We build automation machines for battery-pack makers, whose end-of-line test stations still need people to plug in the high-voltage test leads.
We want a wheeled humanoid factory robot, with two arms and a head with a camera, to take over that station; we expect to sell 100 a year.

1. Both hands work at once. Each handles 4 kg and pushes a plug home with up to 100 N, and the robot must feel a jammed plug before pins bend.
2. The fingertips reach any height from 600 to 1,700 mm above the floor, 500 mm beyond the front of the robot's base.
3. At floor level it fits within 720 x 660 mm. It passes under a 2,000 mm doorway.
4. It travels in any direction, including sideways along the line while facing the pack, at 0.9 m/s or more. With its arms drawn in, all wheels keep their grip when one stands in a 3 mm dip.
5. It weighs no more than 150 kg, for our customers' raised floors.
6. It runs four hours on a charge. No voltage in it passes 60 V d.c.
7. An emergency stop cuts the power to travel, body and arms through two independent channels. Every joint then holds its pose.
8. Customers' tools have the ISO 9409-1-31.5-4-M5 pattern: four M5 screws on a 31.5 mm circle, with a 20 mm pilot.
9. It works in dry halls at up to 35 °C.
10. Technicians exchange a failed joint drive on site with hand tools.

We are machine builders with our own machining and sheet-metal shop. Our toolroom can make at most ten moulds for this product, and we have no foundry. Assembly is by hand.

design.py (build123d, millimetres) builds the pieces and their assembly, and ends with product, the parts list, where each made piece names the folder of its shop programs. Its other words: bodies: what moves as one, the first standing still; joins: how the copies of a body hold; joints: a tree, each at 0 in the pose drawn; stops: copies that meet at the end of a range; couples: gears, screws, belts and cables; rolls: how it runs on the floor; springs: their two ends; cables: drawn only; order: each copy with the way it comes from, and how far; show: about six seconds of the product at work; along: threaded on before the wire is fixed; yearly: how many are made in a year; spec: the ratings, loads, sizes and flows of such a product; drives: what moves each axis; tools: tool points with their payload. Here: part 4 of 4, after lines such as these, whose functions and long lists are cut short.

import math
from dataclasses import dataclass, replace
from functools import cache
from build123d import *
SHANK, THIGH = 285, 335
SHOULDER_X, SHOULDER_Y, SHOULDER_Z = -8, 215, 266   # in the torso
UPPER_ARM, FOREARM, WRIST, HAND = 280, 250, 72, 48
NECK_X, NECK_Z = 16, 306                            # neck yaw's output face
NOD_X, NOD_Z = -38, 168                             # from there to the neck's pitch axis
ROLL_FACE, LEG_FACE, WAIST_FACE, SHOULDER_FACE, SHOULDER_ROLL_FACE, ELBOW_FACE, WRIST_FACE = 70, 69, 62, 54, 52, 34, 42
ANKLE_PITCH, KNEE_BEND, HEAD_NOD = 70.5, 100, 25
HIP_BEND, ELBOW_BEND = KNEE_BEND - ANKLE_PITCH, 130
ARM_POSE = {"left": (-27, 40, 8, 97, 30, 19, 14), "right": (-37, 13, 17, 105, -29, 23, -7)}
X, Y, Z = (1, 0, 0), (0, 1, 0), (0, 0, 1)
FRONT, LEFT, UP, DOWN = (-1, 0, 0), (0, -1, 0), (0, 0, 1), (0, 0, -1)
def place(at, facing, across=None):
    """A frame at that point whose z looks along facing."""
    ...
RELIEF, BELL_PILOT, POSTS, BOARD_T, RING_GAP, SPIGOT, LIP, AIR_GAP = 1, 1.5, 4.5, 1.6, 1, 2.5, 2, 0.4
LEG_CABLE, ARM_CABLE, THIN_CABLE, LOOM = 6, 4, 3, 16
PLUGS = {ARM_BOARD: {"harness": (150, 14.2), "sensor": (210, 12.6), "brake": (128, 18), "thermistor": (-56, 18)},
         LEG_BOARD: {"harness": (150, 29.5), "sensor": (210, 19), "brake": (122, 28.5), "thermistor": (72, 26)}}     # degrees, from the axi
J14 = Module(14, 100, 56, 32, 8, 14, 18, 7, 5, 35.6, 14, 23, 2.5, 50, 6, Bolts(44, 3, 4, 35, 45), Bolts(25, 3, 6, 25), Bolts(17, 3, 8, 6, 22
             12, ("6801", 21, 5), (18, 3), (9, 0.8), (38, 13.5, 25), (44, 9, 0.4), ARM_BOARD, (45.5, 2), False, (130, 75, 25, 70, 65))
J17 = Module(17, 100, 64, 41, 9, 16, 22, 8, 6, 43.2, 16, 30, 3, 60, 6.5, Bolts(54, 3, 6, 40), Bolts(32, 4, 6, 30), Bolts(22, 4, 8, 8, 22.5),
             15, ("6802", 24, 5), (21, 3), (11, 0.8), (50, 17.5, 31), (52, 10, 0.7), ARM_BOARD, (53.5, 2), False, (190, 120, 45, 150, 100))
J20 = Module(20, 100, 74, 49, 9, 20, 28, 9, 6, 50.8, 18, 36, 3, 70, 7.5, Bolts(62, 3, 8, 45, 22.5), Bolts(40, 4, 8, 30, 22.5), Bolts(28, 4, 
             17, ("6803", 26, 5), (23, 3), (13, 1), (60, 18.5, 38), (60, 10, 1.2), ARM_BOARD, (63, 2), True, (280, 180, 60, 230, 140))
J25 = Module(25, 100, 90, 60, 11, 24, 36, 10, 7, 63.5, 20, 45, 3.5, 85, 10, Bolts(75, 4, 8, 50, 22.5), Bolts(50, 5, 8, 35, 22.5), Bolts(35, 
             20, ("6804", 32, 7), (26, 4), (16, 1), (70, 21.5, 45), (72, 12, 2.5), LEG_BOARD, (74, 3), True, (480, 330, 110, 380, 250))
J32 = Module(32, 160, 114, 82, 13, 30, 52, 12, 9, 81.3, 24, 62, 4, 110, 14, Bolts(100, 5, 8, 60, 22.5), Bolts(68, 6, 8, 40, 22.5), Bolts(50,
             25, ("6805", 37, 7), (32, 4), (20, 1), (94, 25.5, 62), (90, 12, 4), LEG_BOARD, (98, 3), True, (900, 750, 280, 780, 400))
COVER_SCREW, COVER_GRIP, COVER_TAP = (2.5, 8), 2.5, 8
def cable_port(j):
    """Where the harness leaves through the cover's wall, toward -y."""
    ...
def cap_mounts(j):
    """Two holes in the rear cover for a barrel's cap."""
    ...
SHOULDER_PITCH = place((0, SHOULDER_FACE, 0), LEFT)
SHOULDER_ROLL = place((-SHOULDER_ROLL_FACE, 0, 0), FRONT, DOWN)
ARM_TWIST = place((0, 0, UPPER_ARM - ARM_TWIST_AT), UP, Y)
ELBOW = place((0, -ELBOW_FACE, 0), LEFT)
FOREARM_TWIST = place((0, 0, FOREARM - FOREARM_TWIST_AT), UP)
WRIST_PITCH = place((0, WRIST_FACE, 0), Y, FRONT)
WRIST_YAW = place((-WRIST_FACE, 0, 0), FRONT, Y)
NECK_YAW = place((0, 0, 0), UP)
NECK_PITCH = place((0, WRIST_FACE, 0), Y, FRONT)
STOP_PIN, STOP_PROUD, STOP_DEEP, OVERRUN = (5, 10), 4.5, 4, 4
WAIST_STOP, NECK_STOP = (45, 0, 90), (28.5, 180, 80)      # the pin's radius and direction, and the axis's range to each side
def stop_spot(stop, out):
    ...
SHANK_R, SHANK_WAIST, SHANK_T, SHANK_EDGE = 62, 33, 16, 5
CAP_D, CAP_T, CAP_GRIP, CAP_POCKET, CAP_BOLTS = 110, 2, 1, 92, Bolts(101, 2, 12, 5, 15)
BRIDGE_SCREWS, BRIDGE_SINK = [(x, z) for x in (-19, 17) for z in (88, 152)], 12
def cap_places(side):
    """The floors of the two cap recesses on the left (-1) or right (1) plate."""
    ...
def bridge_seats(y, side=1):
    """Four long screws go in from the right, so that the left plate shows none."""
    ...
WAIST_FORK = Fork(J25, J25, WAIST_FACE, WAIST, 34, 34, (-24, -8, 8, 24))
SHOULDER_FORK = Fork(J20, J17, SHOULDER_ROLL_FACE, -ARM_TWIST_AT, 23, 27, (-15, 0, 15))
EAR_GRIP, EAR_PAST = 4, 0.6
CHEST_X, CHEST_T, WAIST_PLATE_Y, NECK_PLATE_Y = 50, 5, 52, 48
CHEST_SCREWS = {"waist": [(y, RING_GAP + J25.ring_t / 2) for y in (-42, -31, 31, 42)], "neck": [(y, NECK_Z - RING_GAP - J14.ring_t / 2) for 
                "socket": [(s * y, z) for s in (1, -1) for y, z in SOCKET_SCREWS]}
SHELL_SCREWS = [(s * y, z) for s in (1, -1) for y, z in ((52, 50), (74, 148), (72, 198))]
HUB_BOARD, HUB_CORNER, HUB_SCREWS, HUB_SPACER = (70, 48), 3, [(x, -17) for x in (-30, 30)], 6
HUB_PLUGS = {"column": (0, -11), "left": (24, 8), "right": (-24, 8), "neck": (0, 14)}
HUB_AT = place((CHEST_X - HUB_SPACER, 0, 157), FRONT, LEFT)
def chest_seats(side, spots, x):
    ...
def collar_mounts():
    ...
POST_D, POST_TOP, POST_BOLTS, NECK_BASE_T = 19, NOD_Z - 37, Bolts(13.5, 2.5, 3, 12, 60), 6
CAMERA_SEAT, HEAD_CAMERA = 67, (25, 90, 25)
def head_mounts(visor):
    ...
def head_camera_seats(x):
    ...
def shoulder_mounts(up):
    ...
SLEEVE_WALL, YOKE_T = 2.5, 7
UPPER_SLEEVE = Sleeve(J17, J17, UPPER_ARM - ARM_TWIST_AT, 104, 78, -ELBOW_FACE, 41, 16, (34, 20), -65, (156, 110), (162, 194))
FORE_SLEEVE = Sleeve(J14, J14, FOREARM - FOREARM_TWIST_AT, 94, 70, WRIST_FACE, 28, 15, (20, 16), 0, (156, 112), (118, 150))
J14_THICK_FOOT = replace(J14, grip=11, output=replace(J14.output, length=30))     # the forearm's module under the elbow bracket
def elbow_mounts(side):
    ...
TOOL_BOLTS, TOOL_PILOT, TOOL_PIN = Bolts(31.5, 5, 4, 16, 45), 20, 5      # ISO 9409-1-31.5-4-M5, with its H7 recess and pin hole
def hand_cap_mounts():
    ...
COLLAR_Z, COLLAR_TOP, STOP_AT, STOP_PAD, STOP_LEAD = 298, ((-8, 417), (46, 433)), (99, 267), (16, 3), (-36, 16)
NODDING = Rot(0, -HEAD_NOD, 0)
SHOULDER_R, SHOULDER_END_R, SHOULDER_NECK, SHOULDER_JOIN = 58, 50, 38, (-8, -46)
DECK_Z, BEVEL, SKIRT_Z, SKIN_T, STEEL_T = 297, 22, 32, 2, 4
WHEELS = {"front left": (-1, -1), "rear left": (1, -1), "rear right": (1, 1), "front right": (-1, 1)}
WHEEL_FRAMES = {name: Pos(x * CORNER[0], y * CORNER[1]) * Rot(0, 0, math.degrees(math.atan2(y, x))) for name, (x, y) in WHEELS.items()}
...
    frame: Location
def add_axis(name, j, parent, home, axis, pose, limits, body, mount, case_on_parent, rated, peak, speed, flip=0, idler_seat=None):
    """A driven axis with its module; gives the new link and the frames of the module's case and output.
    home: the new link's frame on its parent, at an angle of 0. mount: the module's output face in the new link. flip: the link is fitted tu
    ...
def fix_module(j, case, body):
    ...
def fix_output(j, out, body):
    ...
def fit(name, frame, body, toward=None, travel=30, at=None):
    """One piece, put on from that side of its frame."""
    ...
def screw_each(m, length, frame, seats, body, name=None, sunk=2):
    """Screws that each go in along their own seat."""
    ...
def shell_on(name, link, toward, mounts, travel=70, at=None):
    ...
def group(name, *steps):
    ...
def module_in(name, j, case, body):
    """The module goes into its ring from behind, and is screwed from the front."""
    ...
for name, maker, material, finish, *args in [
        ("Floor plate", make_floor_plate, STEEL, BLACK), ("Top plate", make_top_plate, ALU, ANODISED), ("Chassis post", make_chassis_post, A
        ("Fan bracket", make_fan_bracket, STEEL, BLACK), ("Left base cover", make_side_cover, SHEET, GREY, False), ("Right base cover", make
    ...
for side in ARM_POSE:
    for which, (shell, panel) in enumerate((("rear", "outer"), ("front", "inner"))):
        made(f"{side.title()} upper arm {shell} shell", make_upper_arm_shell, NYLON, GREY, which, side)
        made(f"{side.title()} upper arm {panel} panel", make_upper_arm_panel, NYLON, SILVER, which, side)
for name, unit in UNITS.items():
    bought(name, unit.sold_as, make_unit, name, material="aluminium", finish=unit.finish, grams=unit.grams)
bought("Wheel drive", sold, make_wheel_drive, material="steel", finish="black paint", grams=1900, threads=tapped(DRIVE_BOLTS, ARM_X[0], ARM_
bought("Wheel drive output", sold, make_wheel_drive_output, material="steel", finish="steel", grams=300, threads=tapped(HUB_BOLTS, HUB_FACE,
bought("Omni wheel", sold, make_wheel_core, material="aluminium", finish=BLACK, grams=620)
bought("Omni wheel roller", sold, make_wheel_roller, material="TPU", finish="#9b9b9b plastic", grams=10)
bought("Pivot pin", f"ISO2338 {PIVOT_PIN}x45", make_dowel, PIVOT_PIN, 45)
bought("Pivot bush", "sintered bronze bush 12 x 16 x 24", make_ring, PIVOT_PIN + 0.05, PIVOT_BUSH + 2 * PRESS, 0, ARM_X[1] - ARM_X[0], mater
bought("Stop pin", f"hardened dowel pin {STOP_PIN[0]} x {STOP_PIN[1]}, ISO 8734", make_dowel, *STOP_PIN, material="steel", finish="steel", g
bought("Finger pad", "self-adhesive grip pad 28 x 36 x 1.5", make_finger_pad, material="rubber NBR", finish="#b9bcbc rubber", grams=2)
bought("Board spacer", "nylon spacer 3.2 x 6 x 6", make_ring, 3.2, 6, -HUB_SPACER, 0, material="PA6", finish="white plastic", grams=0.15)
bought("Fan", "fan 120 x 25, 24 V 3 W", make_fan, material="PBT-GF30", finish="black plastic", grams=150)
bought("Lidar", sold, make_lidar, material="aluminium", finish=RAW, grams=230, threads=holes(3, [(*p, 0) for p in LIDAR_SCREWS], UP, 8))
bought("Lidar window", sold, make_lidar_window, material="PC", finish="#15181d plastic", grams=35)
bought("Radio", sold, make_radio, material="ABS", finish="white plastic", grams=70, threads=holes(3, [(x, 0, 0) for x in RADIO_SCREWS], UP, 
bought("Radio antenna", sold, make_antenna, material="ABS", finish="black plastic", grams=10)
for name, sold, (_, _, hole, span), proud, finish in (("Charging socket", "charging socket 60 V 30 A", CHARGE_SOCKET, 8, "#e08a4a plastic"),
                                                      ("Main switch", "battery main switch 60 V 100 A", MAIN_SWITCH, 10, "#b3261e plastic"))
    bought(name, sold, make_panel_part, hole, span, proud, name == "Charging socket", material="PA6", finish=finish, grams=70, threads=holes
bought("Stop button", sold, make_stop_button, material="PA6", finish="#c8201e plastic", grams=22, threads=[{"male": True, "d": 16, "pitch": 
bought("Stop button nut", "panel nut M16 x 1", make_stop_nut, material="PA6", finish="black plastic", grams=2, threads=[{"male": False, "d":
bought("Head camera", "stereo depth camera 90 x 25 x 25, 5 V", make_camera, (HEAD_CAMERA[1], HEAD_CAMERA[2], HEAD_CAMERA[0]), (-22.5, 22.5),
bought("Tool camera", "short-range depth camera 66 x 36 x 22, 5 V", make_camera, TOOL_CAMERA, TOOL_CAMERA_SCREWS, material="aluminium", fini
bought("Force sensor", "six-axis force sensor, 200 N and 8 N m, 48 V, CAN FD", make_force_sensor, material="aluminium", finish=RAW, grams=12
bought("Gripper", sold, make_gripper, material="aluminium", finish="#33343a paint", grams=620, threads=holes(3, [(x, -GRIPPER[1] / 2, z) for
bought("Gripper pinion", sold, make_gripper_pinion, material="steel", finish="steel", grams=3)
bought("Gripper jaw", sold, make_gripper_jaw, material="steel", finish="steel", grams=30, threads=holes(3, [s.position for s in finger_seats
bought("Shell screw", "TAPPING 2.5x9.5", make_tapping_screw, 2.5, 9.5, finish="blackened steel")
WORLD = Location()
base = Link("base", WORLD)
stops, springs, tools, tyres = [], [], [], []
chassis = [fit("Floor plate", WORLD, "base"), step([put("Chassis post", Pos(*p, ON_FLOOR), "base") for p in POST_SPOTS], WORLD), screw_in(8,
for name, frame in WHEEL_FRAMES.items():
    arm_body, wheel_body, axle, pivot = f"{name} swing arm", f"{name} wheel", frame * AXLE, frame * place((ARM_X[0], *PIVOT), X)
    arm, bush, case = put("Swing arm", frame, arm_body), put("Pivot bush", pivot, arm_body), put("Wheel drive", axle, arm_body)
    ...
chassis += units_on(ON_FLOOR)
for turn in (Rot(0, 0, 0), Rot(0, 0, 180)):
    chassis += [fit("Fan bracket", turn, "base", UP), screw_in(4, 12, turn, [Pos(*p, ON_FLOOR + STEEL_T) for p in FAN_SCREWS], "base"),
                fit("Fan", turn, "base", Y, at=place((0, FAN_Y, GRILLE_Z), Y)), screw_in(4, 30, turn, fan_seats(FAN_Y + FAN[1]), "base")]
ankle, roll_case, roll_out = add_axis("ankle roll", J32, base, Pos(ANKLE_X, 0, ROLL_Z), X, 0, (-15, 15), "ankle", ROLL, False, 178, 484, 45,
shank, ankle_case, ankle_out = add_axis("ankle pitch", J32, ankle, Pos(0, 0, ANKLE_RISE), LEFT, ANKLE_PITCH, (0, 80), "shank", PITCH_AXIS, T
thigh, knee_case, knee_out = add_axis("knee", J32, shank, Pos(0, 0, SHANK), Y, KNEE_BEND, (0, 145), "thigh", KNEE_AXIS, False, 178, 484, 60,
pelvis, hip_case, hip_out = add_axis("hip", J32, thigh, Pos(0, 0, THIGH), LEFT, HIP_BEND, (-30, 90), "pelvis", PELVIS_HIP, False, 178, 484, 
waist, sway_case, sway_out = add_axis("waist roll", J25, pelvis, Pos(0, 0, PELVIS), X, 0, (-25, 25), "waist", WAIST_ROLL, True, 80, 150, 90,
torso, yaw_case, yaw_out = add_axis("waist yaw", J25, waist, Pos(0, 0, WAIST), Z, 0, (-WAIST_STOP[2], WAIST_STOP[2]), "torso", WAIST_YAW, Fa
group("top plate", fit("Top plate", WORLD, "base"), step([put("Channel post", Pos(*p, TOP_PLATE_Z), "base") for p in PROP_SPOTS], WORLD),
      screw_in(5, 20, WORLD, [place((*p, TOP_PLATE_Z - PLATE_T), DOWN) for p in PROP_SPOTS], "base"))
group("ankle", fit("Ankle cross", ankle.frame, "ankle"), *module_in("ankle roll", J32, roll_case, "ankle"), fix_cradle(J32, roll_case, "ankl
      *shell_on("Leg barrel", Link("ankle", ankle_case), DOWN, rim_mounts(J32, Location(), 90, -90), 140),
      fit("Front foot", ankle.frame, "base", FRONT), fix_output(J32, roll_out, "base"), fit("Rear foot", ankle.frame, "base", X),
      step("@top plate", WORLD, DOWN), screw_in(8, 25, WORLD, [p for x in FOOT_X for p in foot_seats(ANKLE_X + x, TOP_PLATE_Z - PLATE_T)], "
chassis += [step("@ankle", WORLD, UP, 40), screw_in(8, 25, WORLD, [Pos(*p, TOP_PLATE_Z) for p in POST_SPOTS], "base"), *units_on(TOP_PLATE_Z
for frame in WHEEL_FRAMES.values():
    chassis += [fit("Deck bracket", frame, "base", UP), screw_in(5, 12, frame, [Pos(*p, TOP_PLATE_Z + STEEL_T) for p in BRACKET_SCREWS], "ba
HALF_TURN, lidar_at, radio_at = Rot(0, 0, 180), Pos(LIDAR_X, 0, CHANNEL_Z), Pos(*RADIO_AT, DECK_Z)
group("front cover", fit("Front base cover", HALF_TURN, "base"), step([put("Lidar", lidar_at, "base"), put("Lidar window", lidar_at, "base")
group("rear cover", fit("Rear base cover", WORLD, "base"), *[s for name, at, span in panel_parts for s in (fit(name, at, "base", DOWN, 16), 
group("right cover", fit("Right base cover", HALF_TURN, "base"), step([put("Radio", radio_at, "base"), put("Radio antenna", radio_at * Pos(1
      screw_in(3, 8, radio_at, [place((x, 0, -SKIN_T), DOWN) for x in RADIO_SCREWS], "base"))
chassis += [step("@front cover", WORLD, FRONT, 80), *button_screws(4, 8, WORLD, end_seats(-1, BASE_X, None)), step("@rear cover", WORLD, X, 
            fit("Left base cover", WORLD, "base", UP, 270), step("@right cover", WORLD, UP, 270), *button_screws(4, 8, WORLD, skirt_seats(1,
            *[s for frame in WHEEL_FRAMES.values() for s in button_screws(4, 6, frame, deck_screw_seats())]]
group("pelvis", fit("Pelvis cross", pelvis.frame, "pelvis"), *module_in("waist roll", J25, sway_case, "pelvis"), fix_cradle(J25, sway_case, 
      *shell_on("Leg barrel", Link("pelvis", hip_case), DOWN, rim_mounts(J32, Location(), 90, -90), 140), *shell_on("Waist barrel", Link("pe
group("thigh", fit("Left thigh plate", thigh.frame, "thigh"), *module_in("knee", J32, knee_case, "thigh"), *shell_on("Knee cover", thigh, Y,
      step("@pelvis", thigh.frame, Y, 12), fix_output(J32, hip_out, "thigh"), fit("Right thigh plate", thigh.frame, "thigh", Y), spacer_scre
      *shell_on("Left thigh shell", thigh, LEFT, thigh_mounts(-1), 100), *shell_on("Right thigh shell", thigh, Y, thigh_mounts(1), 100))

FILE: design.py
column = [fit("Left shank plate", shank.frame, "shank", LEFT), fix_output(J32, ankle_out, "shank"), step("@thigh", shank.frame, Y, 12), fix_output(J32, knee_out, "shank"), fit("Shank bridge", shank.frame, "shank", Y, 140),
          fit("Right shank plate", shank.frame, "shank", Y), screw_in(6, 150, shank.frame, bridge_seats(LEG_FACE + SHANK_T - BRIDGE_SINK), "shank")]
for at in cap_places(-1) + cap_places(1):
    column += [fit("Joint cap", shank.frame * at, "shank", UP, 10), screw_in(CAP_BOLTS.m, CAP_BOLTS.length, shank.frame * at, CAP_BOLTS.on(CAP_GRIP), "shank")]


def second_ear(name, f, link, cover):
    """Closes a fork with its ear, over the idler bearing, and puts both covers on."""
    return [fit(name, link.frame, link.body, X, 12), screw_in(4, 12, link.frame, f.ear_seats(f.rear + EAR_GRIP), link.body),
            *shell_on(cover, link, FRONT, f.mounts(False), 80), *shell_on(cover, link, X, f.mounts(True), 80, HALF_TURN)]


# ---------------------------------------------------------------- torso, neck and head
neck, neck_case, neck_out = add_axis("neck yaw", J14, torso, Pos(NECK_X, 0, NECK_Z), Z, 0, (-NECK_STOP[2], NECK_STOP[2]), "neck", NECK_YAW, True, 4, 6, 120)
head, nod_case, nod_out = add_axis("neck pitch", J14, neck, Pos(NOD_X, 0, NOD_Z), LEFT, HEAD_NOD, (-20, 45), "head", NECK_PITCH, True, 4, 6, 120)     # both neck drives are held to this by their current limit


def with_stop_pin(piece, link, stop, out):
    """The link, with its stop pin bonded in, as a step."""
    first, pin = fit(piece, link.frame, link.body), put("Stop pin", stop_spot(stop, out) * Pos(0, 0, -STOP_PROUD), link.body)
    joins.append([pin, *first["put"], "glue"])
    group(piece.lower(), first, step(pin, out, DOWN, 12))
    return step(f"@{piece.lower()}", out, UP, 10)


group("waist", fit("Waist plate", torso.frame, "torso"), *module_in("waist yaw", J25, yaw_case, "torso"), with_stop_pin("Waist fork", waist, WAIST_STOP, yaw_out), fix_output(J25, yaw_out, "waist"))
group("neck", fit("Neck plate", torso.frame, "torso"), *module_in("neck yaw", J14, neck_case, "torso"), with_stop_pin("Neck post", neck, NECK_STOP, neck_out), fix_output(J14, neck_out, "neck"))
column += [step("@waist", waist.frame, FRONT, 8), fix_output(J25, sway_out, "waist"), *second_ear("Waist ear", WAIST_FORK, waist, "Waist cover")]


# ---------------------------------------------------------------- arms
def build_arm(side):
    """Both arms are made of the same links: the right one has its shoulder bracket turned over and its upper arm turned half round."""
    q, left = ARM_POSE[side], side == "left"
    flip, over, bend, about_x, about_z = 0 if left else 180, Rot(0 if left else 180, 0, 0), Y if left else LEFT, FRONT if left else X, DOWN if left else UP
    name = lambda text: f"{side} {text}"
    shoulder, c1, o1 = add_axis(name("shoulder pitch"), J20, torso, Pos(SHOULDER_X, -SHOULDER_Y if left else SHOULDER_Y, SHOULDER_Z) * over, bend, q[0], (-170, 170), name("shoulder"), SHOULDER_PITCH, True, 50, 90, 180)
    fork, c2, o2 = add_axis(name("shoulder roll"), J20, shoulder, Location(), about_x, q[1], (-15, 150), name("shoulder fork"), SHOULDER_ROLL, True, 50, 90, 180, flip, idler_seat="Shoulder ear")
    upper, c3, o3 = add_axis(name("arm twist"), J17, fork, Pos(0, 0, -UPPER_ARM), about_z, q[2], (-170, 170), name("upper arm"), ARM_TWIST, False, 30, 55, 180, flip)
    elbow, c4, o4 = add_axis(name("elbow"), J17, upper, Location(), bend, q[3], (0, ELBOW_BEND), name("elbow link"), ELBOW, False, 30, 55, 180)
    fore, c5, o5 = add_axis(name("forearm twist"), J14, elbow, Pos(0, 0, -FOREARM), about_z, q[4], (-170, 170), name("forearm"), FOREARM_TWIST, False, 10, 20, 225)
    wrist, c6, o6 = add_axis(name("wrist pitch"), J14, fore, Location(), bend, q[5], (-80, 80), name("wrist"), WRIST_PITCH, False, 10, 20, 225)
    hand, c7, o7 = add_axis(name("wrist yaw"), J14, wrist, Pos(0, 0, -WRIST), FRONT, q[6], (-80, 80), name("hand"), WRIST_YAW, True, 10, 20, 225)
    socket = torso.frame * Pos(0, 0, SHOULDER_Z) * over * Pos(0, 0, -SHOULDER_Z)
    group(name("socket"), fit("Shoulder socket", socket, "torso"), step(f"@{name('shoulder pitch')}", c1, DOWN, 80), fix_module(J20, c1, "torso"))

    def tube(s, link, module, case, piece, yoke):
        return [fit(piece, link.frame, link.body), step(f"@{name(module)}", case, DOWN, 110), fix_module(s.module, case, link.body), fit(yoke, link.frame, link.body, DOWN), screw_in(3, s.bolts.length, link.frame, s.bolts.on(s.bottom - YOKE_T, -1), link.body)]

    def skins(s, link, names, hand_turn=lambda a: a):
        angles = [hand_turn(s.panel_turn + 90 * k) for k in (1, 3, 0, 2)]
        return [t for piece, a in zip(names, angles) for t in shell_on(piece, link, (math.cos(math.radians(a)), math.sin(math.radians(a)), 0), s.mounts(a), 60)]

    upper_skins = [f"{side.title()} upper arm {p}" for p in ("rear shell", "front shell", "outer panel", "inner panel")]
    group(name("upper arm"), *tube(UPPER_SLEEVE, upper, "arm twist", c3, "Upper arm tube", "Elbow yoke"), fit("Shoulder fork", fork.frame, fork.body, UP, 10), fix_output(J17, o3, fork.body))
    group(name("forearm"), *tube(FORE_SLEEVE, fore, "forearm twist", c5, "Forearm tube", "Wrist yoke"), fit("Elbow bracket", elbow.frame, elbow.body, UP, 10), fix_output(J14_THICK_FOOT, o5, elbow.body), *module_in(name("elbow"), J17, c4, elbow.body),
          *shell_on("Elbow shell A", elbow, FRONT, elbow_mounts(-1), 50), *shell_on("Elbow shell B", elbow, X, elbow_mounts(1), 50))
    group(name("wrist"), fit("Wrist cross", wrist.frame, wrist.body), *module_in(name("wrist pitch"), J14, c6, wrist.body), *module_in(name("wrist yaw"), J14, c7, wrist.body),
          *[s for case in (c6, c7) for s in shell_on("Wrist barrel", Link(wrist.body, case), DOWN, cap_mounts(J14), 100)],
          fit("Tool flange", hand.frame, hand.body, FRONT, 8), fix_output(J14, o7, hand.body), *shell_on("Wrist cap", hand, FRONT, hand_cap_mounts(), 20, Rot(0, 0, 90) * Rot(0, 180, 0)))
    jaws = [(name(f"{which} jaw"), hand.frame * turn) for which, turn in (("first", Location()), ("second", HALF_TURN))]
    gripper, pinion, racks = put("Gripper", hand.frame, hand.body), put("Gripper pinion", hand.frame, name("grip")), [put("Gripper jaw", at, body) for body, at in jaws]
    joints.append({"name": name("grip"), "type": "hinge", "on": hand.body, "moves": name("grip"), "at": point(hand.frame, 0, 0, JAW_Z + JAW[2]), "axis": way(hand.frame, *UP), "range": [0, GRIP_TURN]})
    joints.extend({"name": body, "type": "slide", "on": hand.body, "moves": body, "at": point(at, JAW_X, 0, JAW_Z + 8), "axis": way(at, *FRONT), "range": [0, JAW_STROKE]} for body, at in jaws)
    couples.extend({"follows": body, "drive": name("grip"), "ratio": JAW_STROKE / GRIP_TURN, "between": [rack, pinion], "unit": True} for (body, _), rack in zip(jaws, racks))
    drives.append({"joint": name("grip"), "by": [gripper, pinion], "rated": 1.7, "peak": 2.5, "speed": 380, "brake": True})
    steps = [fit("Shoulder bracket", shoulder.frame, shoulder.body, LEFT), fix_output(J20, o1, shoulder.body), *module_in(name("shoulder roll"), J20, c2, shoulder.body),
             *shell_on("Lower shoulder shell", shoulder, DOWN, shoulder_mounts(-1), 60), *shell_on("Upper shoulder shell", shoulder, UP, shoulder_mounts(1), 60),
             *screw_each(2.5, 9.5, shoulder.frame, [Pos(*SHOULDER_JOIN, COVER_GRIP)], shoulder.body, "Shell screw"),
             step(f"@{name('upper arm')}", fork.frame, FRONT, 6), fix_output(J20, o2, fork.body), *second_ear("Shoulder ear", SHOULDER_FORK, fork, "Shoulder fork cover"),
             *skins(UPPER_SLEEVE, upper, upper_skins, lambda a: a if left else 180 - a), step(f"@{name('forearm')}", upper.frame, Y, 8), fix_output(J17, o4, upper.body), *shell_on("Elbow cap", upper, LEFT, UPPER_SLEEVE.cap_mounts(), 30),
             step(f"@{name('wrist')}", fore.frame, LEFT, 8), fix_output(J14, o6, fore.body), *shell_on("Wrist cap", fore, Y, FORE_SLEEVE.cap_mounts(), 20),
             *skins(FORE_SLEEVE, fore, ("Inner forearm shell", "Outer forearm shell", "Forearm panel A", "Forearm panel B")),
             fit("Force sensor", hand.frame, hand.body, DOWN), screw_in(5, TOOL_BOLTS.length, hand.frame, TOOL_BOLTS.on(-HAND - SENSOR_GRIP, -1), hand.body),
             step([gripper, pinion, *racks], hand.frame, DOWN), screw_in(3, 10, hand.frame, [place((*p, TOOL_Z - 3), DOWN) for p in GRIPPER_SCREWS], hand.body),
             *[s for body, at in jaws for s in (fit("Finger", at, body, DOWN), screw_in(3, 12, at, finger_seats(JAW_Z - FINGER[2]), body), fit("Finger pad", at, body, FRONT, 10))]]
    joins.extend([f"Finger pad-{k}", f"Finger-{k}", "glue"] for k in (len(places["Finger"]) - 1, len(places["Finger"])))
    if left:
        group("tool camera", fit("Camera bracket", hand.frame, hand.body), fit("Tool camera", hand.frame * TOOL_CAMERA_AT, hand.body, UP, 8), screw_in(3, 10, hand.frame * TOOL_CAMERA_AT, [place((x, 0, -4), DOWN) for x in TOOL_CAMERA_SCREWS], hand.body))
        steps += [step("@tool camera", hand.frame, LEFT), screw_in(3, 10, hand.frame, [place((x, -GRIPPER[1] / 2 - 4, z), LEFT) for x, z in BRACKET_SPOTS], hand.body)]
    tools.append({"on": f"Tool flange-{len(places['Tool flange'])}", "at": point(hand.frame, 0, 0, -HAND), "payload_kg": 4})    # 5 kg with the tool
    return steps, (shoulder, fork, upper, elbow, fore, wrist, hand), (c1, c2, c3, c4, c5, c6, c7)


arms = {side: build_arm(side) for side in ARM_POSE}


def chest_screws(side, *kinds):
    return [screw_in(3 if kind == "neck" else 4, 12, torso.frame, chest_seats(side, CHEST_SCREWS[kind], CHEST_X + CHEST_T), "torso") for kind in kinds]


stop_at = torso.frame * place((STOP_AT[0], 0, STOP_AT[1]), X)
group("back", fit("Back shell", torso.frame, "torso"), fit("Stop button", stop_at, "torso", UP, 40), fit("Stop button nut", stop_at, "torso", DOWN, 30, Pos(0, 0, -STOP_PAD[1])))
group("head frame", fit("Head carrier", head.frame, "head"), fit("Head camera", head.frame, "head", FRONT, at=place((-CAMERA_SEAT, 0, 0), FRONT)), screw_in(3, 12, head.frame, head_camera_seats(6 - CAMERA_SEAT), "head"))
hub = Link("torso", torso.frame * HUB_AT)
group("rear chest plate", fit("Chest plate", torso.frame, "torso"), step([put("Board spacer", hub.frame * Pos(*p), "torso") for p in HUB_SCREWS], hub.frame), fit("Chest board", hub.frame, "torso", UP),
      screw_in(3, 12, hub.frame, [Pos(*p, BOARD_T) for p in HUB_SCREWS], "torso"))
column += [step("@rear chest plate", torso.frame, X), *chest_screws(1, "waist"), step("@left socket", torso.frame, LEFT, 60), step("@right socket", torso.frame, Y, 60), step("@neck", torso.frame, UP, 100), *chest_screws(1, "socket", "neck"),
           fit("Chest plate", torso.frame, "torso", FRONT, at=HALF_TURN), *chest_screws(-1, "waist", "socket", "neck"),
           *shell_on("Chest shell", torso, FRONT, chest_seats(-1, SHELL_SCREWS, CHEST_X + CHEST_T), 100), step("@back", torso.frame, X, 110),
           *screw_each(*COVER_SCREW, torso.frame, chest_seats(1, SHELL_SCREWS, CHEST_X + CHEST_T + COVER_GRIP), "torso"), *shell_on("Collar", torso, UP, collar_mounts(), 220),
           fit("Neck bracket", neck.frame, "neck", UP), screw_in(POST_BOLTS.m, POST_BOLTS.length, neck.frame, POST_BOLTS.on(POST_TOP + NECK_BASE_T), "neck"), *module_in("neck pitch", J14, nod_case, "neck"),
           step("@head frame", head.frame, Y, 8), fix_output(J14, nod_out, "head"),
           *shell_on("Helmet", head, (0.8, 0, 0.6), head_mounts(False), 130, NODDING.inverse()), *shell_on("Visor", head, FRONT, head_mounts(True), 110, NODDING.inverse())]
order += chassis + column + arms["left"][0] + arms["right"][0]

# ---------------------------------------------------------------- electrics
# Rails, all from the battery (48 V, 80 A, with its own fuse and management) through the main switch and the power unit. Nothing passes 60 V, so no metal is earthed.
#   48 V drives, 40 A: two contactors in series, each switched by one channel of the safety controller. It feeds the four wheel drives (8 A fuses) and the column's harness (15 A slow fuse, the rating of its XT30 plugs).
#     The harness (two power cores and a CAN FD pair) runs from drive board to drive board through each module's tube; its contacts go into their plugs after it is threaded.
#     The chest board splits it into left arm, right arm (6.3 A fuses) and neck (2 A fuse). Each arm's harness ends at its force sensor.
#     Each drive board runs its own motor (legs 22 A peak, arms 10 A, in the windings) and opens its brake (0.3 A for 0.2 s, then chopped to 0.12 A to hold). It reads the thermistor, the torque sensor and, with chips on its underside, both encoder rings.
#   48 V braking: the power unit's chopper switches the brake resistor.
#   24 V, 10 A, from the converter: computer, safety controller, right fan, and by the outer looms both grippers. The computer hands it on to the left fan and the inertial unit.
#   12 V, 2 A, from the converter to the computer, which hands it on to lidar and radio in their Ethernet cables.
#   5 V, 2 A, from the computer's USB, by the outer looms: the tool camera, and by the thin lead the head camera.
#   Stop: the button's two contacts reach the safety controller by the thin lead and the outer loom. It drops both contactors, and every brake closes.
# Cables are drawn without their plugs, ties, edge strips and bus terminators, and without the slack that the joints' ranges take up
cables = []


def on(link, *spots):
    return [(link.body, Vector(point(link.frame, *spot))) for spot in spots]


def cable(d, *runs, finish="black rubber"):
    """A cable through the spots, heading at each between its neighbours."""
    spots = [spot for run in runs for spot in run]
    legs = [(b[1] - a[1]).normalized() for a, b in zip(spots, spots[1:])]
    headings = [(a + b).normalized() for a, b in zip(legs[:1] + legs, legs + legs[-1:])]
    cables.append({"d": d, "finish": finish, "through": [[body, [round(v, 2) for v in at], [round(v, 3) for v in heading]] for (body, at), heading in zip(spots, headings)]})


def polar(turn, r, z):
    return r * math.cos(math.radians(turn)), r * math.sin(math.radians(turn)), z


def tube_way(name, aside=0.0):
    """From the plug on a module's board, through its tube, to the output face. aside: to make room for a second cable."""
    j, case, out = modules[name]
    turn, r = PLUGS[j.board]["harness"]
    return on(case, polar(turn, 0.7 * r, j.z_room + j.board[2] / 2), polar(turn, 0.5, j.z_board + 1), (0, aside, j.z_web)) + on(out, (0, aside, -j.flange_t))


def port_way(name):
    """From the second plug, out through the wall of the cover."""
    j, case, _ = modules[name]
    z = cable_port(j).position.Z
    return on(case, (0, 3 - j.board[0] / 2, z), (0, 3 - j.od / 2, z), (0, 0.5 - j.od / 2, z))


def rear_way(name):
    """From the second plug, out through the middle of the cover."""
    j, case, _ = modules[name]
    return on(case, (0, -j.board[1] / 2 - 2, j.z_room + j.board[2] / 2), (0, -0.5, j.z_cover), (0, 0, j.z_cover - (14 if j.idler else 4)))


def into(way_out):
    return way_out[::-1]


for name, (j, case, out) in modules.items():
    (x, y), z_wound = j.lead_way.points()[0], j.z_stator - j.stator[1]
    inward = min(1, (j.stator[0] - 3.5) / j.lead_way.pcd)
    cable(j.lead_way.m - 0.8, on(case, (inward * x, inward * y, z_wound), (x, y, j.z_bell - 0.5), (x, y, j.z_brake), (x, y, j.z_board)), finish="#c8501e plastic")       # motor
    cable(1.2, on(case, polar(*PLUGS[j.board]["brake"], j.z_posts), polar(*PLUGS[j.board]["brake"], j.z_board)), finish="#2050b0 plastic")       # brake
    (turn, r), start = PLUGS[j.board]["thermistor"], j.lead_way.start
    cable(0.8, on(case, (x, y, j.z_posts - 1), *[polar(start + (turn - start) * k / 6, j.board[0] / 2, j.z_posts - 1) for k in range(1, 6)], polar(turn, r + 1, j.z_board + 2.5)), finish="#d9b800 plastic")     # thermistor
    wall, (turn, r) = j.tube_bore / 2 - 0.7, PLUGS[j.board]["sensor"]
    cable(1, on(out, (j.tube[0] / 2 + 1, 0, j.z_gauge), (wall + 0.6, 0, j.z_gauge - 0.3), (0.8 * wall, 0, j.z_gauge - 4)),
          on(case, polar(turn + 100, 0.8 * wall, j.z_gear), polar(turn + 50, 0.8 * wall, j.z_bell), polar(turn, 0.8 * wall, j.z_board), polar(turn, j.board[1] / 2, j.z_board - BOARD_T - 1.5), polar(turn, r - 1, j.z_board - BOARD_T - 1.5)),
          finish="white plastic")       # torque sensor

# up the column
cable(LEG_CABLE, on(base, (-30, 130, 126), (-40, 95, 165), (-48, 66, 196), (-42, 45, 228), (0, 12, 246), (16, 0, 268), (27, 0, 287)), into(tube_way("ankle roll")))
cable(LEG_CABLE, port_way("ankle roll"), on(ankle, (57, -69, 12), (62, -62, 45), (72, -30, 80), (78, 25, 105), (73, 52, 126)), into(port_way("ankle pitch")))
cable(LEG_CABLE, tube_way("ankle pitch"), on(shank, (0, -75, 8), (0, -79.5, 22), (0, -75, 48), (0, -74, SHANK / 2), (0, -75, SHANK - 48), (0, -79.5, SHANK - 22), (0, -75, SHANK - 8)), into(tube_way("knee")))
cable(LEG_CABLE, port_way("knee"), on(thigh, (-8, 48, 76), (-34, 28, 88), (-49, 5, 120), (-51, -40, 190), (-48, -72, 250), (-28, -84, 296), (-8, -82, 324)), into(tube_way("hip")))
cable(LEG_CABLE, port_way("hip"), on(pelvis, (-70, 56, 10), (-67, 57, 42), (-51, 59, 67), (-20, 60, 77), (25, 62, 90), (47, 59, 110)), into(port_way("waist roll")))
cable(LEG_CABLE, tube_way("waist roll"), on(waist, (-69, 0, 6), (-74.5, 0, 24), (-74.5, 0, 50), (-71, 0, 60.5), (-62, 0, 62.5), (-50, 0, 62), (-30, 0, 62), (-8, 0, 61)), into(tube_way("waist yaw")))
cable(LEG_CABLE, rear_way("waist yaw"), on(torso, (8, 0, 146)), on(hub, (*HUB_PLUGS["column"], 12)))

# neck and head
cable(ARM_CABLE, on(hub, (*HUB_PLUGS["neck"], 12)), on(torso, (22, 0, 180), (NECK_X, 0, 200)), into(rear_way("neck yaw")))
cable(ARM_CABLE, tube_way("neck yaw", 1.5), on(neck, (0, 1.5, POST_TOP - 20), (0, 1.5, POST_TOP - 4), (0, 1, POST_TOP + 7), (-3, -12, POST_TOP + 14), (-14, -30, POST_TOP + 2), (NOD_X + 6, -38, POST_TOP - 1)), into(port_way("neck pitch")))
cable(THIN_CABLE, on(torso, (62, -44, 175), (58, -36, 190), (40, -18, 196), (NECK_X + 3, -4, 208), (NECK_X, -2, 224), (NECK_X, -2, 240), (NECK_X, -2, NECK_Z - 20)),
      on(neck, (0, -2, 10), (0, -2, POST_TOP - 10), (0, -2, POST_TOP + 4), (-1, -4, POST_TOP + 11), (-7, -13, POST_TOP + 11), (-18, -20, POST_TOP + 3), (-45, -22, POST_TOP + 2)),
      on(head, (-44, -38, -10), (-62, -53, -2), (-72, -52, 0), (-77, -45, 0)))        # head camera, from the thin lead

# down each arm
for side, (_, (shoulder, fork, upper, elbow, fore, wrist, hand), _) in arms.items():
    s = -1 if side == "left" else 1
    cable(ARM_CABLE, on(hub, (*HUB_PLUGS[side], 12)), on(torso, (22, 26 * s, 185), (-14, 20 * s, 235), (-12, 24 * s, 262)), into(rear_way(f"{side} shoulder pitch")))
    cable(ARM_CABLE, tube_way(f"{side} shoulder pitch"), on(shoulder, (4, 47, 0), (16, 42.5, 0), (32, 43, 0)), into(port_way(f"{side} shoulder roll")))
    cable(ARM_CABLE, tube_way(f"{side} shoulder roll"), on(fork, (-58, 0, -4), (-62.5, 0, -18), (-62, 0, -30), (-61.7, 0, -46), (-61.7, 0, -59), (-60, 0, -66.5), (-53, 0, -69), (-44, 0, -68.5), (-28, 0, -68), (-6, 0, -67.5)), into(tube_way(f"{side} arm twist")))
    cable(ARM_CABLE, rear_way(f"{side} arm twist"), on(upper, (0, 6, 98), (0, -4, 80), (0, -24, 58), (0, -37.5, 44), (0, -38, 22), (0, -39, 6)), into(tube_way(f"{side} elbow")))
    cable(ARM_CABLE, port_way(f"{side} elbow"), on(elbow, (0, 47, -38), (0, 28, -41), (0, 8, -56), (0, 0, -74)), into(tube_way(f"{side} forearm twist")))
    cable(ARM_CABLE, rear_way(f"{side} forearm twist"), on(fore, (0, -6, 71), (0, 4, 56), (0, 30, 45), (0, 44.5, 34), (0, 45, 18), (0, 46.5, 5)), into(tube_way(f"{side} wrist pitch")))
    cable(ARM_CABLE, port_way(f"{side} wrist pitch"), on(wrist, (0, -34, -31), (1, -26, -31), (9, -22, -33.5), (20, -14, -37), (23, -5, -41), (28, 0, -41), (34, 0, -41)), into(port_way(f"{side} wrist yaw")))
    cable(THIN_CABLE, tube_way(f"{side} wrist yaw"), on(hand, (-45.5, 0, -4), (-45, 0, -16), (-45, 0, -29), (-47, 0, -35.5), (-52, 0, -41), (-51, 0, -51), (-42, 0, -55), (-SENSOR_R, 0, TOOL_Z + SENSOR_T / 2)))

# in the base
cable(9, on(base, (250, -20, 146), (289, -8, 138)), finish="#b3261e plastic")                                               # battery to main switch
cable(9, on(base, (289, 8, 138), (265, 34, 148), (262, 70, 160), (228, 103, 170), (120, 110, 175), (50, 150, 160), (35, 160, 126)), finish="#b3261e plastic")    # main switch to power unit
cable(9, on(base, (40, 58, 150), (40, 95, 152), (30, 130, 126)))                                                                          # battery minus
cable(7, on(base, (270, 45, 249), (262, 32, 218), (243, 25, 186)), finish="#e08a4a plastic")                                # charging socket to battery
for name, (x, y) in WHEELS.items():
    over = 64 if x > 0 else -32     # where the left wheels' cables cross the battery
    near = [(50 * x, 125, 126), (62 * x, 112, 148)] if y > 0 else [(12 * x, 118, 126), (over, 95, 172), (over, 70, 191), *[(over, across, 193) for across in (52, 30, -30, -52)], (over, -70, 190), (74 * x, -94, 165)]
    cable(LEG_CABLE, on(base, *near), on(Link(f"{name} swing arm", WHEEL_FRAMES[name]), (-160, 0, 148), (-138, 0, WHEEL_R + 35)))
cable(LEG_CABLE, on(base, (10, 150, 126), (10, 128, 175), (10, 122, 215), (10, 135, 232), (10, 150, 234)))                                       # power unit to converter
cable(5, on(base, (-45, 150, 126), (-60, 100, 175), (-85, 62, 198), (-105, 30, 226), (-135, -25, 232), (-140, -35, 226)))                      # brake resistor
cable(ARM_CABLE, on(base, (-20, 175, 126), (-22, 130, 180), (-24, 118, 222), (-25, 40, 250), (-22, -120, 245), (-20, -150, 240)))                # safety controller: contactor coils and supply
cable(5, on(base, (-40, 150, 240), (-45, 100, 240), (-42, -80, 240), (-35, -122, 212), (-30, -135, 160), (-28, -145, 116)))                    # converter to computer
cable(ARM_CABLE, on(base, (-50, -130, 116), (-56, -95, 170), (-58, -55, 193), (-60, 20, 193), (-68, 75, 186), (-55, 135, 126)))                  # computer to power unit: CAN and Ethernet
cable(THIN_CABLE, on(base, (-10, -130, 116), (-12, -125, 190), (-20, -115, 222), (-55, -85, 228), (-70, -60, 224)))                              # inertial unit
cable(ARM_CABLE, on(base, (-45, -150, 116), (-55, -125, 190), (-70, -110, 235), (-150, -20, 255), (-186, 18, 268), (-204, 18, 283), (-226, 16, 287)))    # lidar
cable(ARM_CABLE, on(base, (40, -140, 116), (48, -122, 190), (70, -108, 226), (190, -85, 228), (205, 10, 226), (215, 105, 245), (222, 122, 275), (222, 122, 297)))    # radio
cable(7, on(base, (75, 170, 235), (130, 140, 232), (200, 90, 226), (220, 58, 232), (222, 52, 249)))                                           # converter to the looms
cable(ARM_CABLE, on(base, (55, -170, 240), (120, -130, 240), (200, -70, 238), (222, 25, 232), (226, 42, 249)))                                   # stop loop
cable(5, on(base, (20, -130, 116), (26, -120, 190), (42, -116, 222), (80, -100, 234), (190, -79, 236), (208, -30, 234), (213, 25, 232), (217, 44, 249)))      # computer to the looms: USB and the grippers' bus
cable(THIN_CABLE, on(base, (55, 150, 225), (58, 125, 214), (62, 135, 188), (62, 230, 186), (55, 261, 180)))                                      # right fan
cable(THIN_CABLE, on(base, (50, -200, 116), (55, -235, 160), (55, -261, 180)))                                                               # left fan

# the outer looms to both tools, the stop button's lead and the spare cable on the deck; these are given in the robot's frame
def held(body, *spots):
    return on(Link(body, WORLD), *spots)


def bundle(aside):
    """The two looms are taped together from the deck to the small of the back."""
    return held("base", (222, 52 + aside / 2, 281), (212, 34 + aside, 335)) + held("ankle", (190, -10 + aside, 425), (150, -40 + aside, 502)) + held("shank", (66, -52 + aside, 540), (22, -62 + aside, 590)) \
        + held("thigh", (13, -78 + aside, 660), (58, -118 + aside, 764)) + held("pelvis", (139, -112 + aside, 858))


left_hand, right_hand = (arms[side][1][-1] for side in ARM_POSE)
cable(LOOM, bundle(8), held("torso", (249, -60, 949), (333, 0, 1015), (385, 60, 1066), (372, 95, 1080), (325, 125, 1062), (220, 150, 1028)), held("right elbow link", (129, 150, 1006), (75, 138, 972)),
      held("right forearm", (0, 122, 915)), held("right wrist", (-105, 108, 880)), on(right_hand, (-66, 0, -56), (-36, 0, -76)))
cable(LOOM, bundle(-8), held("torso", (252, -135, 965), (350, -190, 1022), (381, -270, 1040), (306, -380, 1022)), held("left elbow link", (157, -450, 1013)), held("left forearm", (15, -450, 997), (-126, -420, 933)),
      held("left wrist", (-223, -390, 890)), held("left hand", (-300, -365, 890)))
cable(9, held("left hand", (-300, -365, 890), (-322, -345, 915), (-325, -330, 950), (-300, -325, 985)), [("left hand", (left_hand.frame * TOOL_CAMERA_AT * Pos(TOOL_CAMERA[0] / 2, 0, 10)).position)])
cable(8, held("left hand", (-300, -365, 890), (-285, -352, 880)), on(left_hand, (60, 0, -84), (36, 0, -86)))
cable(ARM_CABLE, on(torso, (STOP_AT[0] - 32, 0, STOP_AT[1]), (61, -12, 258), (61, -36, 215), (62, -44, 175), (68, -40, 70), (70, STOP_LEAD[0], 24), (84, *STOP_LEAD), (125, -50, 14), (172, -70, -2), (192, -82, -40)), held("pelvis", (192, -86, 910)))
SPARE_AT, SPARE_R = (264, -72, DECK_Z + 5), 52
cable(5, held("base", (222, 46, 283), (226, 22, 306)), held("base", *[(SPARE_AT[0] + r * math.cos(t), SPARE_AT[1] + r * math.sin(t), SPARE_AT[2] + 0.55 * k)
                                                                  for k in range(34) for r, t in [(SPARE_R + 9 * math.sin(0.5 * k), math.radians(135 + 45 * k))]]))


def both_arms(**moves):
    """The same move on each side; a pair gives left and right their own."""
    return {f"{side} {name.replace('_', ' ')}": value[k] if isinstance(value, tuple) else value for name, value in moves.items() for k, side in enumerate(ARM_POSE)}


show = [{"move": {"roll": 250, "ankle pitch": -22, "knee": -36, "hip": -14, "neck pitch": -15, "neck yaw": 25}, "seconds": 1.3},
        {"move": {"hip": -4, "neck pitch": 5, "neck yaw": 0, **both_arms(shoulder_pitch=(50, 60), shoulder_roll=(-20, 7), arm_twist=(-8, -17), elbow=(-25, -33), forearm_twist=(-30, 29), wrist_pitch=(-19, -23), wrist_yaw=(-14, 7))}, "seconds": 1.3},
        {"move": both_arms(grip=GRIP_TURN), "seconds": 0.5},
        {"move": {"waist yaw": 35, "waist roll": 8, "ankle roll": -4, "neck yaw": 20, **both_arms(shoulder_pitch=(75, 85), elbow=(-45, -53), forearm_twist=(30, 89), wrist_pitch=(-55, -59), wrist_yaw=(5, 26))}, "seconds": 1.4},
        {"move": both_arms(grip=0), "seconds": 0.4},
        {"move": {"roll": 0, **{d["joint"]: 0 for d in drives if not d["joint"].endswith("wheel")}}, "seconds": 1.5}]

if __name__ == "__main__":
    assembly = Compound(children=[
        *copies("Housing 14"),  # Housing 14
        *copies("Output flange 14"),  # Output flange 14
        *copies("End bell 14"),  # End bell 14
        *copies("Rear cover 14"),  # Rear cover 14
        *copies("Rotor shaft 14"),  # Rotor shaft 14
        *copies("Cable tube 14"),  # Cable tube 14
        *copies("Output bearing outer ring 14"),  # Output bearing outer ring 14
        *copies("Output bearing inner ring 14"),  # Output bearing inner ring 14
        *copies("Circular spline 14"),  # Circular spline 14
        *copies("Flexspline 14"),  # Flexspline 14
        *copies("Wave generator 14"),  # Wave generator 14
        *copies("Torque sensor 14"),  # Torque sensor 14
        *copies("Stator 14"),  # Stator 14
        *copies("Rotor 14"),  # Rotor 14
        *copies("Brake 14"),  # Brake 14
        *copies("Brake disc 14"),  # Brake disc 14
        *copies("Motor encoder ring 14"),  # Motor encoder ring 14
        *copies("Output encoder ring 14"),  # Output encoder ring 14
        *copies("Shaft seal 14"),  # Shaft seal 14
        *copies("Bearing 6801 outer ring"),  # Bearing 6801 outer ring
        *copies("Bearing 6801 inner ring"),  # Bearing 6801 inner ring
        *copies("Housing 17"),  # Housing 17
        *copies("Output flange 17"),  # Output flange 17
        *copies("End bell 17"),  # End bell 17
        *copies("Rear cover 17"),  # Rear cover 17
        *copies("Rotor shaft 17"),  # Rotor shaft 17
        *copies("Cable tube 17"),  # Cable tube 17
        *copies("Output bearing outer ring 17"),  # Output bearing outer ring 17
        *copies("Output bearing inner ring 17"),  # Output bearing inner ring 17
        *copies("Circular spline 17"),  # Circular spline 17
        *copies("Flexspline 17"),  # Flexspline 17
        *copies("Wave generator 17"),  # Wave generator 17
        *copies("Torque sensor 17"),  # Torque sensor 17
        *copies("Stator 17"),  # Stator 17
        *copies("Rotor 17"),  # Rotor 17
        *copies("Brake 17"),  # Brake 17
        *copies("Brake disc 17"),  # Brake disc 17
        *copies("Motor encoder ring 17"),  # Motor encoder ring 17
        *copies("Output encoder ring 17"),  # Output encoder ring 17
        *copies("Shaft seal 17"),  # Shaft seal 17
        *copies("Bearing 6802 outer ring"),  # Bearing 6802 outer ring
        *copies("Bearing 6802 inner ring"),  # Bearing 6802 inner ring
        *copies("Housing 20"),  # Housing 20
        *copies("Output flange 20"),  # Output flange 20
        *copies("End bell 20"),  # End bell 20
        *copies("Rear cover 20"),  # Rear cover 20
        *copies("Rotor shaft 20"),  # Rotor shaft 20
        *copies("Cable tube 20"),  # Cable tube 20
        *copies("Output bearing outer ring 20"),  # Output bearing outer ring 20
        *copies("Output bearing inner ring 20"),  # Output bearing inner ring 20
        *copies("Circular spline 20"),  # Circular spline 20
        *copies("Flexspline 20"),  # Flexspline 20
        *copies("Wave generator 20"),  # Wave generator 20
        *copies("Torque sensor 20"),  # Torque sensor 20
        *copies("Stator 20"),  # Stator 20
        *copies("Rotor 20"),  # Rotor 20
        *copies("Brake 20"),  # Brake 20
        *copies("Brake disc 20"),  # Brake disc 20
        *copies("Motor encoder ring 20"),  # Motor encoder ring 20
        *copies("Output encoder ring 20"),  # Output encoder ring 20
        *copies("Shaft seal 20"),  # Shaft seal 20
        *copies("Bearing 6803 outer ring"),  # Bearing 6803 outer ring
        *copies("Bearing 6803 inner ring"),  # Bearing 6803 inner ring
        *copies("Housing 25"),  # Housing 25
        *copies("Output flange 25"),  # Output flange 25
        *copies("End bell 25"),  # End bell 25
        *copies("Rear cover 25"),  # Rear cover 25
        *copies("Rotor shaft 25"),  # Rotor shaft 25
        *copies("Cable tube 25"),  # Cable tube 25
        *copies("Output bearing outer ring 25"),  # Output bearing outer ring 25
        *copies("Output bearing inner ring 25"),  # Output bearing inner ring 25
        *copies("Circular spline 25"),  # Circular spline 25
        *copies("Flexspline 25"),  # Flexspline 25
        *copies("Wave generator 25"),  # Wave generator 25
        *copies("Torque sensor 25"),  # Torque sensor 25
        *copies("Stator 25"),  # Stator 25
        *copies("Rotor 25"),  # Rotor 25
        *copies("Brake 25"),  # Brake 25
        *copies("Brake disc 25"),  # Brake disc 25
        *copies("Motor encoder ring 25"),  # Motor encoder ring 25
        *copies("Output encoder ring 25"),  # Output encoder ring 25
        *copies("Shaft seal 25"),  # Shaft seal 25
        *copies("Bearing 6804 outer ring"),  # Bearing 6804 outer ring
        *copies("Bearing 6804 inner ring"),  # Bearing 6804 inner ring
        *copies("Housing 32"),  # Housing 32
        *copies("Output flange 32"),  # Output flange 32
        *copies("End bell 32"),  # End bell 32
        *copies("Rear cover 32"),  # Rear cover 32
        *copies("Rotor shaft 32"),  # Rotor shaft 32
        *copies("Cable tube 32"),  # Cable tube 32
        *copies("Output bearing outer ring 32"),  # Output bearing outer ring 32
        *copies("Output bearing inner ring 32"),  # Output bearing inner ring 32
        *copies("Circular spline 32"),  # Circular spline 32
        *copies("Flexspline 32"),  # Flexspline 32
        *copies("Wave generator 32"),  # Wave generator 32
        *copies("Torque sensor 32"),  # Torque sensor 32
        *copies("Stator 32"),  # Stator 32
        *copies("Rotor 32"),  # Rotor 32
        *copies("Brake 32"),  # Brake 32
        *copies("Brake disc 32"),  # Brake disc 32
        *copies("Motor encoder ring 32"),  # Motor encoder ring 32
        *copies("Output encoder ring 32"),  # Output encoder ring 32
        *copies("Shaft seal 32"),  # Shaft seal 32
        *copies("Bearing 6805 outer ring"),  # Bearing 6805 outer ring
        *copies("Bearing 6805 inner ring"),  # Bearing 6805 inner ring
        *copies("Arm lead bush"),  # Arm lead bush
        *copies("Arm port grommet"),  # Arm port grommet
        *copies("Leg lead bush"),  # Leg lead bush
        *copies("Leg port grommet"),  # Leg port grommet
        *copies("Arm drive board"),  # Arm drive board
        *copies("Leg drive board"),  # Leg drive board
        *copies("Chest board"),  # Chest board
        *copies("Floor plate"),  # Floor plate
        *copies("Top plate"),  # Top plate
        *copies("Chassis post"),  # Chassis post
        *copies("Deck bracket"),  # Deck bracket
        *copies("Fan bracket"),  # Fan bracket
        *copies("Left base cover"),  # Left base cover
        *copies("Right base cover"),  # Right base cover
        *copies("Front base cover"),  # Front base cover
        *copies("Rear base cover"),  # Rear base cover
        *copies("Swing arm"),  # Swing arm
        *copies("Pivot block"),  # Pivot block
        *copies("Spring post"),  # Spring post
        *copies("Spring cap"),  # Spring cap
        *copies("Suspension spring"),  # Suspension spring
        *copies("Wheel hub"),  # Wheel hub
        *copies("Hub cap"),  # Hub cap
        *copies("Front foot"),  # Front foot
        *copies("Rear foot"),  # Rear foot
        *copies("Ankle cross"),  # Ankle cross
        *copies("Leg barrel"),  # Leg barrel
        *copies("Left shank plate"),  # Left shank plate
        *copies("Right shank plate"),  # Right shank plate
        *copies("Shank bridge"),  # Shank bridge
        *copies("Joint cap"),  # Joint cap
        *copies("Left thigh plate"),  # Left thigh plate
        *copies("Right thigh plate"),  # Right thigh plate
        *copies("Thigh spacer"),  # Thigh spacer
        *copies("Knee cover"),  # Knee cover
        *copies("Left thigh shell"),  # Left thigh shell
        *copies("Right thigh shell"),  # Right thigh shell
        *copies("Pelvis cross"),  # Pelvis cross
        *copies("Waist barrel"),  # Waist barrel
        *copies("Waist fork"),  # Waist fork
        *copies("Waist ear"),  # Waist ear
        *copies("Waist cover"),  # Waist cover
        *copies("Waist plate"),  # Waist plate
        *copies("Chest plate"),  # Chest plate
        *copies("Shoulder socket"),  # Shoulder socket
        *copies("Neck plate"),  # Neck plate
        *copies("Chest shell"),  # Chest shell
        *copies("Back shell"),  # Back shell
        *copies("Collar"),  # Collar
        *copies("Neck post"),  # Neck post
        *copies("Neck bracket"),  # Neck bracket
        *copies("Head carrier"),  # Head carrier
        *copies("Helmet"),  # Helmet
        *copies("Visor"),  # Visor
        *copies("Shoulder bracket"),  # Shoulder bracket
        *copies("Upper shoulder shell"),  # Upper shoulder shell
        *copies("Lower shoulder shell"),  # Lower shoulder shell
        *copies("Shoulder fork"),  # Shoulder fork
        *copies("Shoulder ear"),  # Shoulder ear
        *copies("Shoulder fork cover"),  # Shoulder fork cover
        *copies("Upper arm tube"),  # Upper arm tube
        *copies("Elbow yoke"),  # Elbow yoke
        *copies("Elbow cap"),  # Elbow cap
        *copies("Elbow bracket"),  # Elbow bracket
        *copies("Elbow shell A"),  # Elbow shell A
        *copies("Elbow shell B"),  # Elbow shell B
        *copies("Forearm tube"),  # Forearm tube
        *copies("Wrist yoke"),  # Wrist yoke
        *copies("Inner forearm shell"),  # Inner forearm shell
        *copies("Outer forearm shell"),  # Outer forearm shell
        *copies("Forearm panel A"),  # Forearm panel A

        *copies("Forearm panel B"),  # Forearm panel B
        *copies("Wrist cap"),  # Wrist cap
        *copies("Wrist cross"),  # Wrist cross
        *copies("Wrist barrel"),  # Wrist barrel
        *copies("Tool flange"),  # Tool flange
        *copies("Channel post"),  # Channel post
        *copies("Finger"),  # Finger
        *copies("Camera bracket"),  # Camera bracket
        *copies("Left upper arm rear shell"),  # Left upper arm rear shell
        *copies("Left upper arm outer panel"),  # Left upper arm outer panel
        *copies("Left upper arm front shell"),  # Left upper arm front shell
        *copies("Left upper arm inner panel"),  # Left upper arm inner panel
        *copies("Right upper arm rear shell"),  # Right upper arm rear shell
        *copies("Right upper arm outer panel"),  # Right upper arm outer panel
        *copies("Right upper arm front shell"),  # Right upper arm front shell
        *copies("Right upper arm inner panel"),  # Right upper arm inner panel
        *copies("Battery"),  # Battery
        *copies("Computer"),  # Computer
        *copies("Power unit"),  # Power unit
        *copies("Converter"),  # Converter
        *copies("Safety controller"),  # Safety controller
        *copies("Brake resistor"),  # Brake resistor
        *copies("Inertial unit"),  # Inertial unit
        *copies("Wheel drive"),  # Wheel drive
        *copies("Wheel drive output"),  # Wheel drive output
        *copies("Omni wheel"),  # Omni wheel
        *copies("Omni wheel roller"),  # Omni wheel roller
        *copies("Pivot pin"),  # Pivot pin
        *copies("Pivot bush"),  # Pivot bush
        *copies("Stop pin"),  # Stop pin
        *copies("Finger pad"),  # Finger pad
        *copies("Board spacer"),  # Board spacer
        *copies("Fan"),  # Fan
        *copies("Lidar"),  # Lidar
        *copies("Lidar window"),  # Lidar window
        *copies("Radio"),  # Radio
        *copies("Radio antenna"),  # Radio antenna
        *copies("Charging socket"),  # Charging socket
        *copies("Loom socket"),  # Loom socket
        *copies("Main switch"),  # Main switch
        *copies("Stop button"),  # Stop button
        *copies("Stop button nut"),  # Stop button nut
        *copies("Head camera"),  # Head camera
        *copies("Tool camera"),  # Tool camera
        *copies("Force sensor"),  # Force sensor
        *copies("Gripper"),  # Gripper
        *copies("Gripper pinion"),  # Gripper pinion
        *copies("Gripper jaw"),  # Gripper jaw
        *copies("Shell screw"),  # Shell screw
        *copies("Screw M8x25"),  # Screw M8x25
        *copies("Screw M5x25"),  # Screw M5x25
        *copies("Screw M6x20"),  # Screw M6x20
        *copies("Screw M6x90"),  # Screw M6x90
        *copies("Screw M5x50"),  # Screw M5x50
        *copies("Screw M4x16"),  # Screw M4x16
        *copies("Screw M6x12"),  # Screw M6x12
        *copies("Screw M4x12"),  # Screw M4x12
        *copies("Screw M4x30"),  # Screw M4x30
        *copies("Screw M3x25"),  # Screw M3x25
        *copies("Screw M3x30"),  # Screw M3x30
        *copies("Screw M4x40"),  # Screw M4x40
        *copies("Screw M5x10"),  # Screw M5x10
        *copies("Screw M5x20"),  # Screw M5x20
        *copies("Screw M5x60"),  # Screw M5x60
        *copies("Screw M2.5x8"),  # Screw M2.5x8
        *copies("Screw M6x40"),  # Screw M6x40
        *copies("Screw M5x12"),  # Screw M5x12
        *copies("Screw M3x8"),  # Screw M3x8
        *copies("Button screw M3x8"),  # Button screw M3x8
        *copies("Button screw M4x8"),  # Button screw M4x8
        *copies("Button screw M4x6"),  # Button screw M4x6
        *copies("Screw M4x50"),  # Screw M4x50
        *copies("Screw M6x150"),  # Screw M6x150
        *copies("Screw M2x5"),  # Screw M2x5
        *copies("Screw M3x6"),  # Screw M3x6
        *copies("Screw M2x20"),  # Screw M2x20
        *copies("Screw M2.5x35"),  # Screw M2.5x35
        *copies("Screw M5x35"),  # Screw M5x35
        *copies("Screw M3x35"),  # Screw M3x35
        *copies("Screw M4x8"),  # Screw M4x8
        *copies("Screw M3x45"),  # Screw M3x45
        *copies("Screw M3x40"),  # Screw M3x40
        *copies("Screw M3x14"),  # Screw M3x14
        *copies("Screw M5x16"),  # Screw M5x16
        *copies("Screw M3x10"),  # Screw M3x10
        *copies("Screw M3x12"),  # Screw M3x12
        *copies("Screw M2.5x12"),  # Screw M2.5x12
    ])

product = {
    "name": "Wheeled humanoid factory robot",
    "yearly": 100,
    "pieces": pieces, "bodies": bodies, "joins": joins, "joints": joints, "stops": stops, "couples": couples, "springs": springs, "drives": drives, "tools": tools, "cables": cables, "order": order, "show": show,
    "rolls": {"along": way(WHEEL_FRAMES["rear left"], *LEFT), "wheels": tyres[1::2]},      # along a diagonal two wheels drive, and the other two run on their rollers
    "spec": {"grams": 132000, "volts": 48, "watts": 380, "run_hours": 4},
}
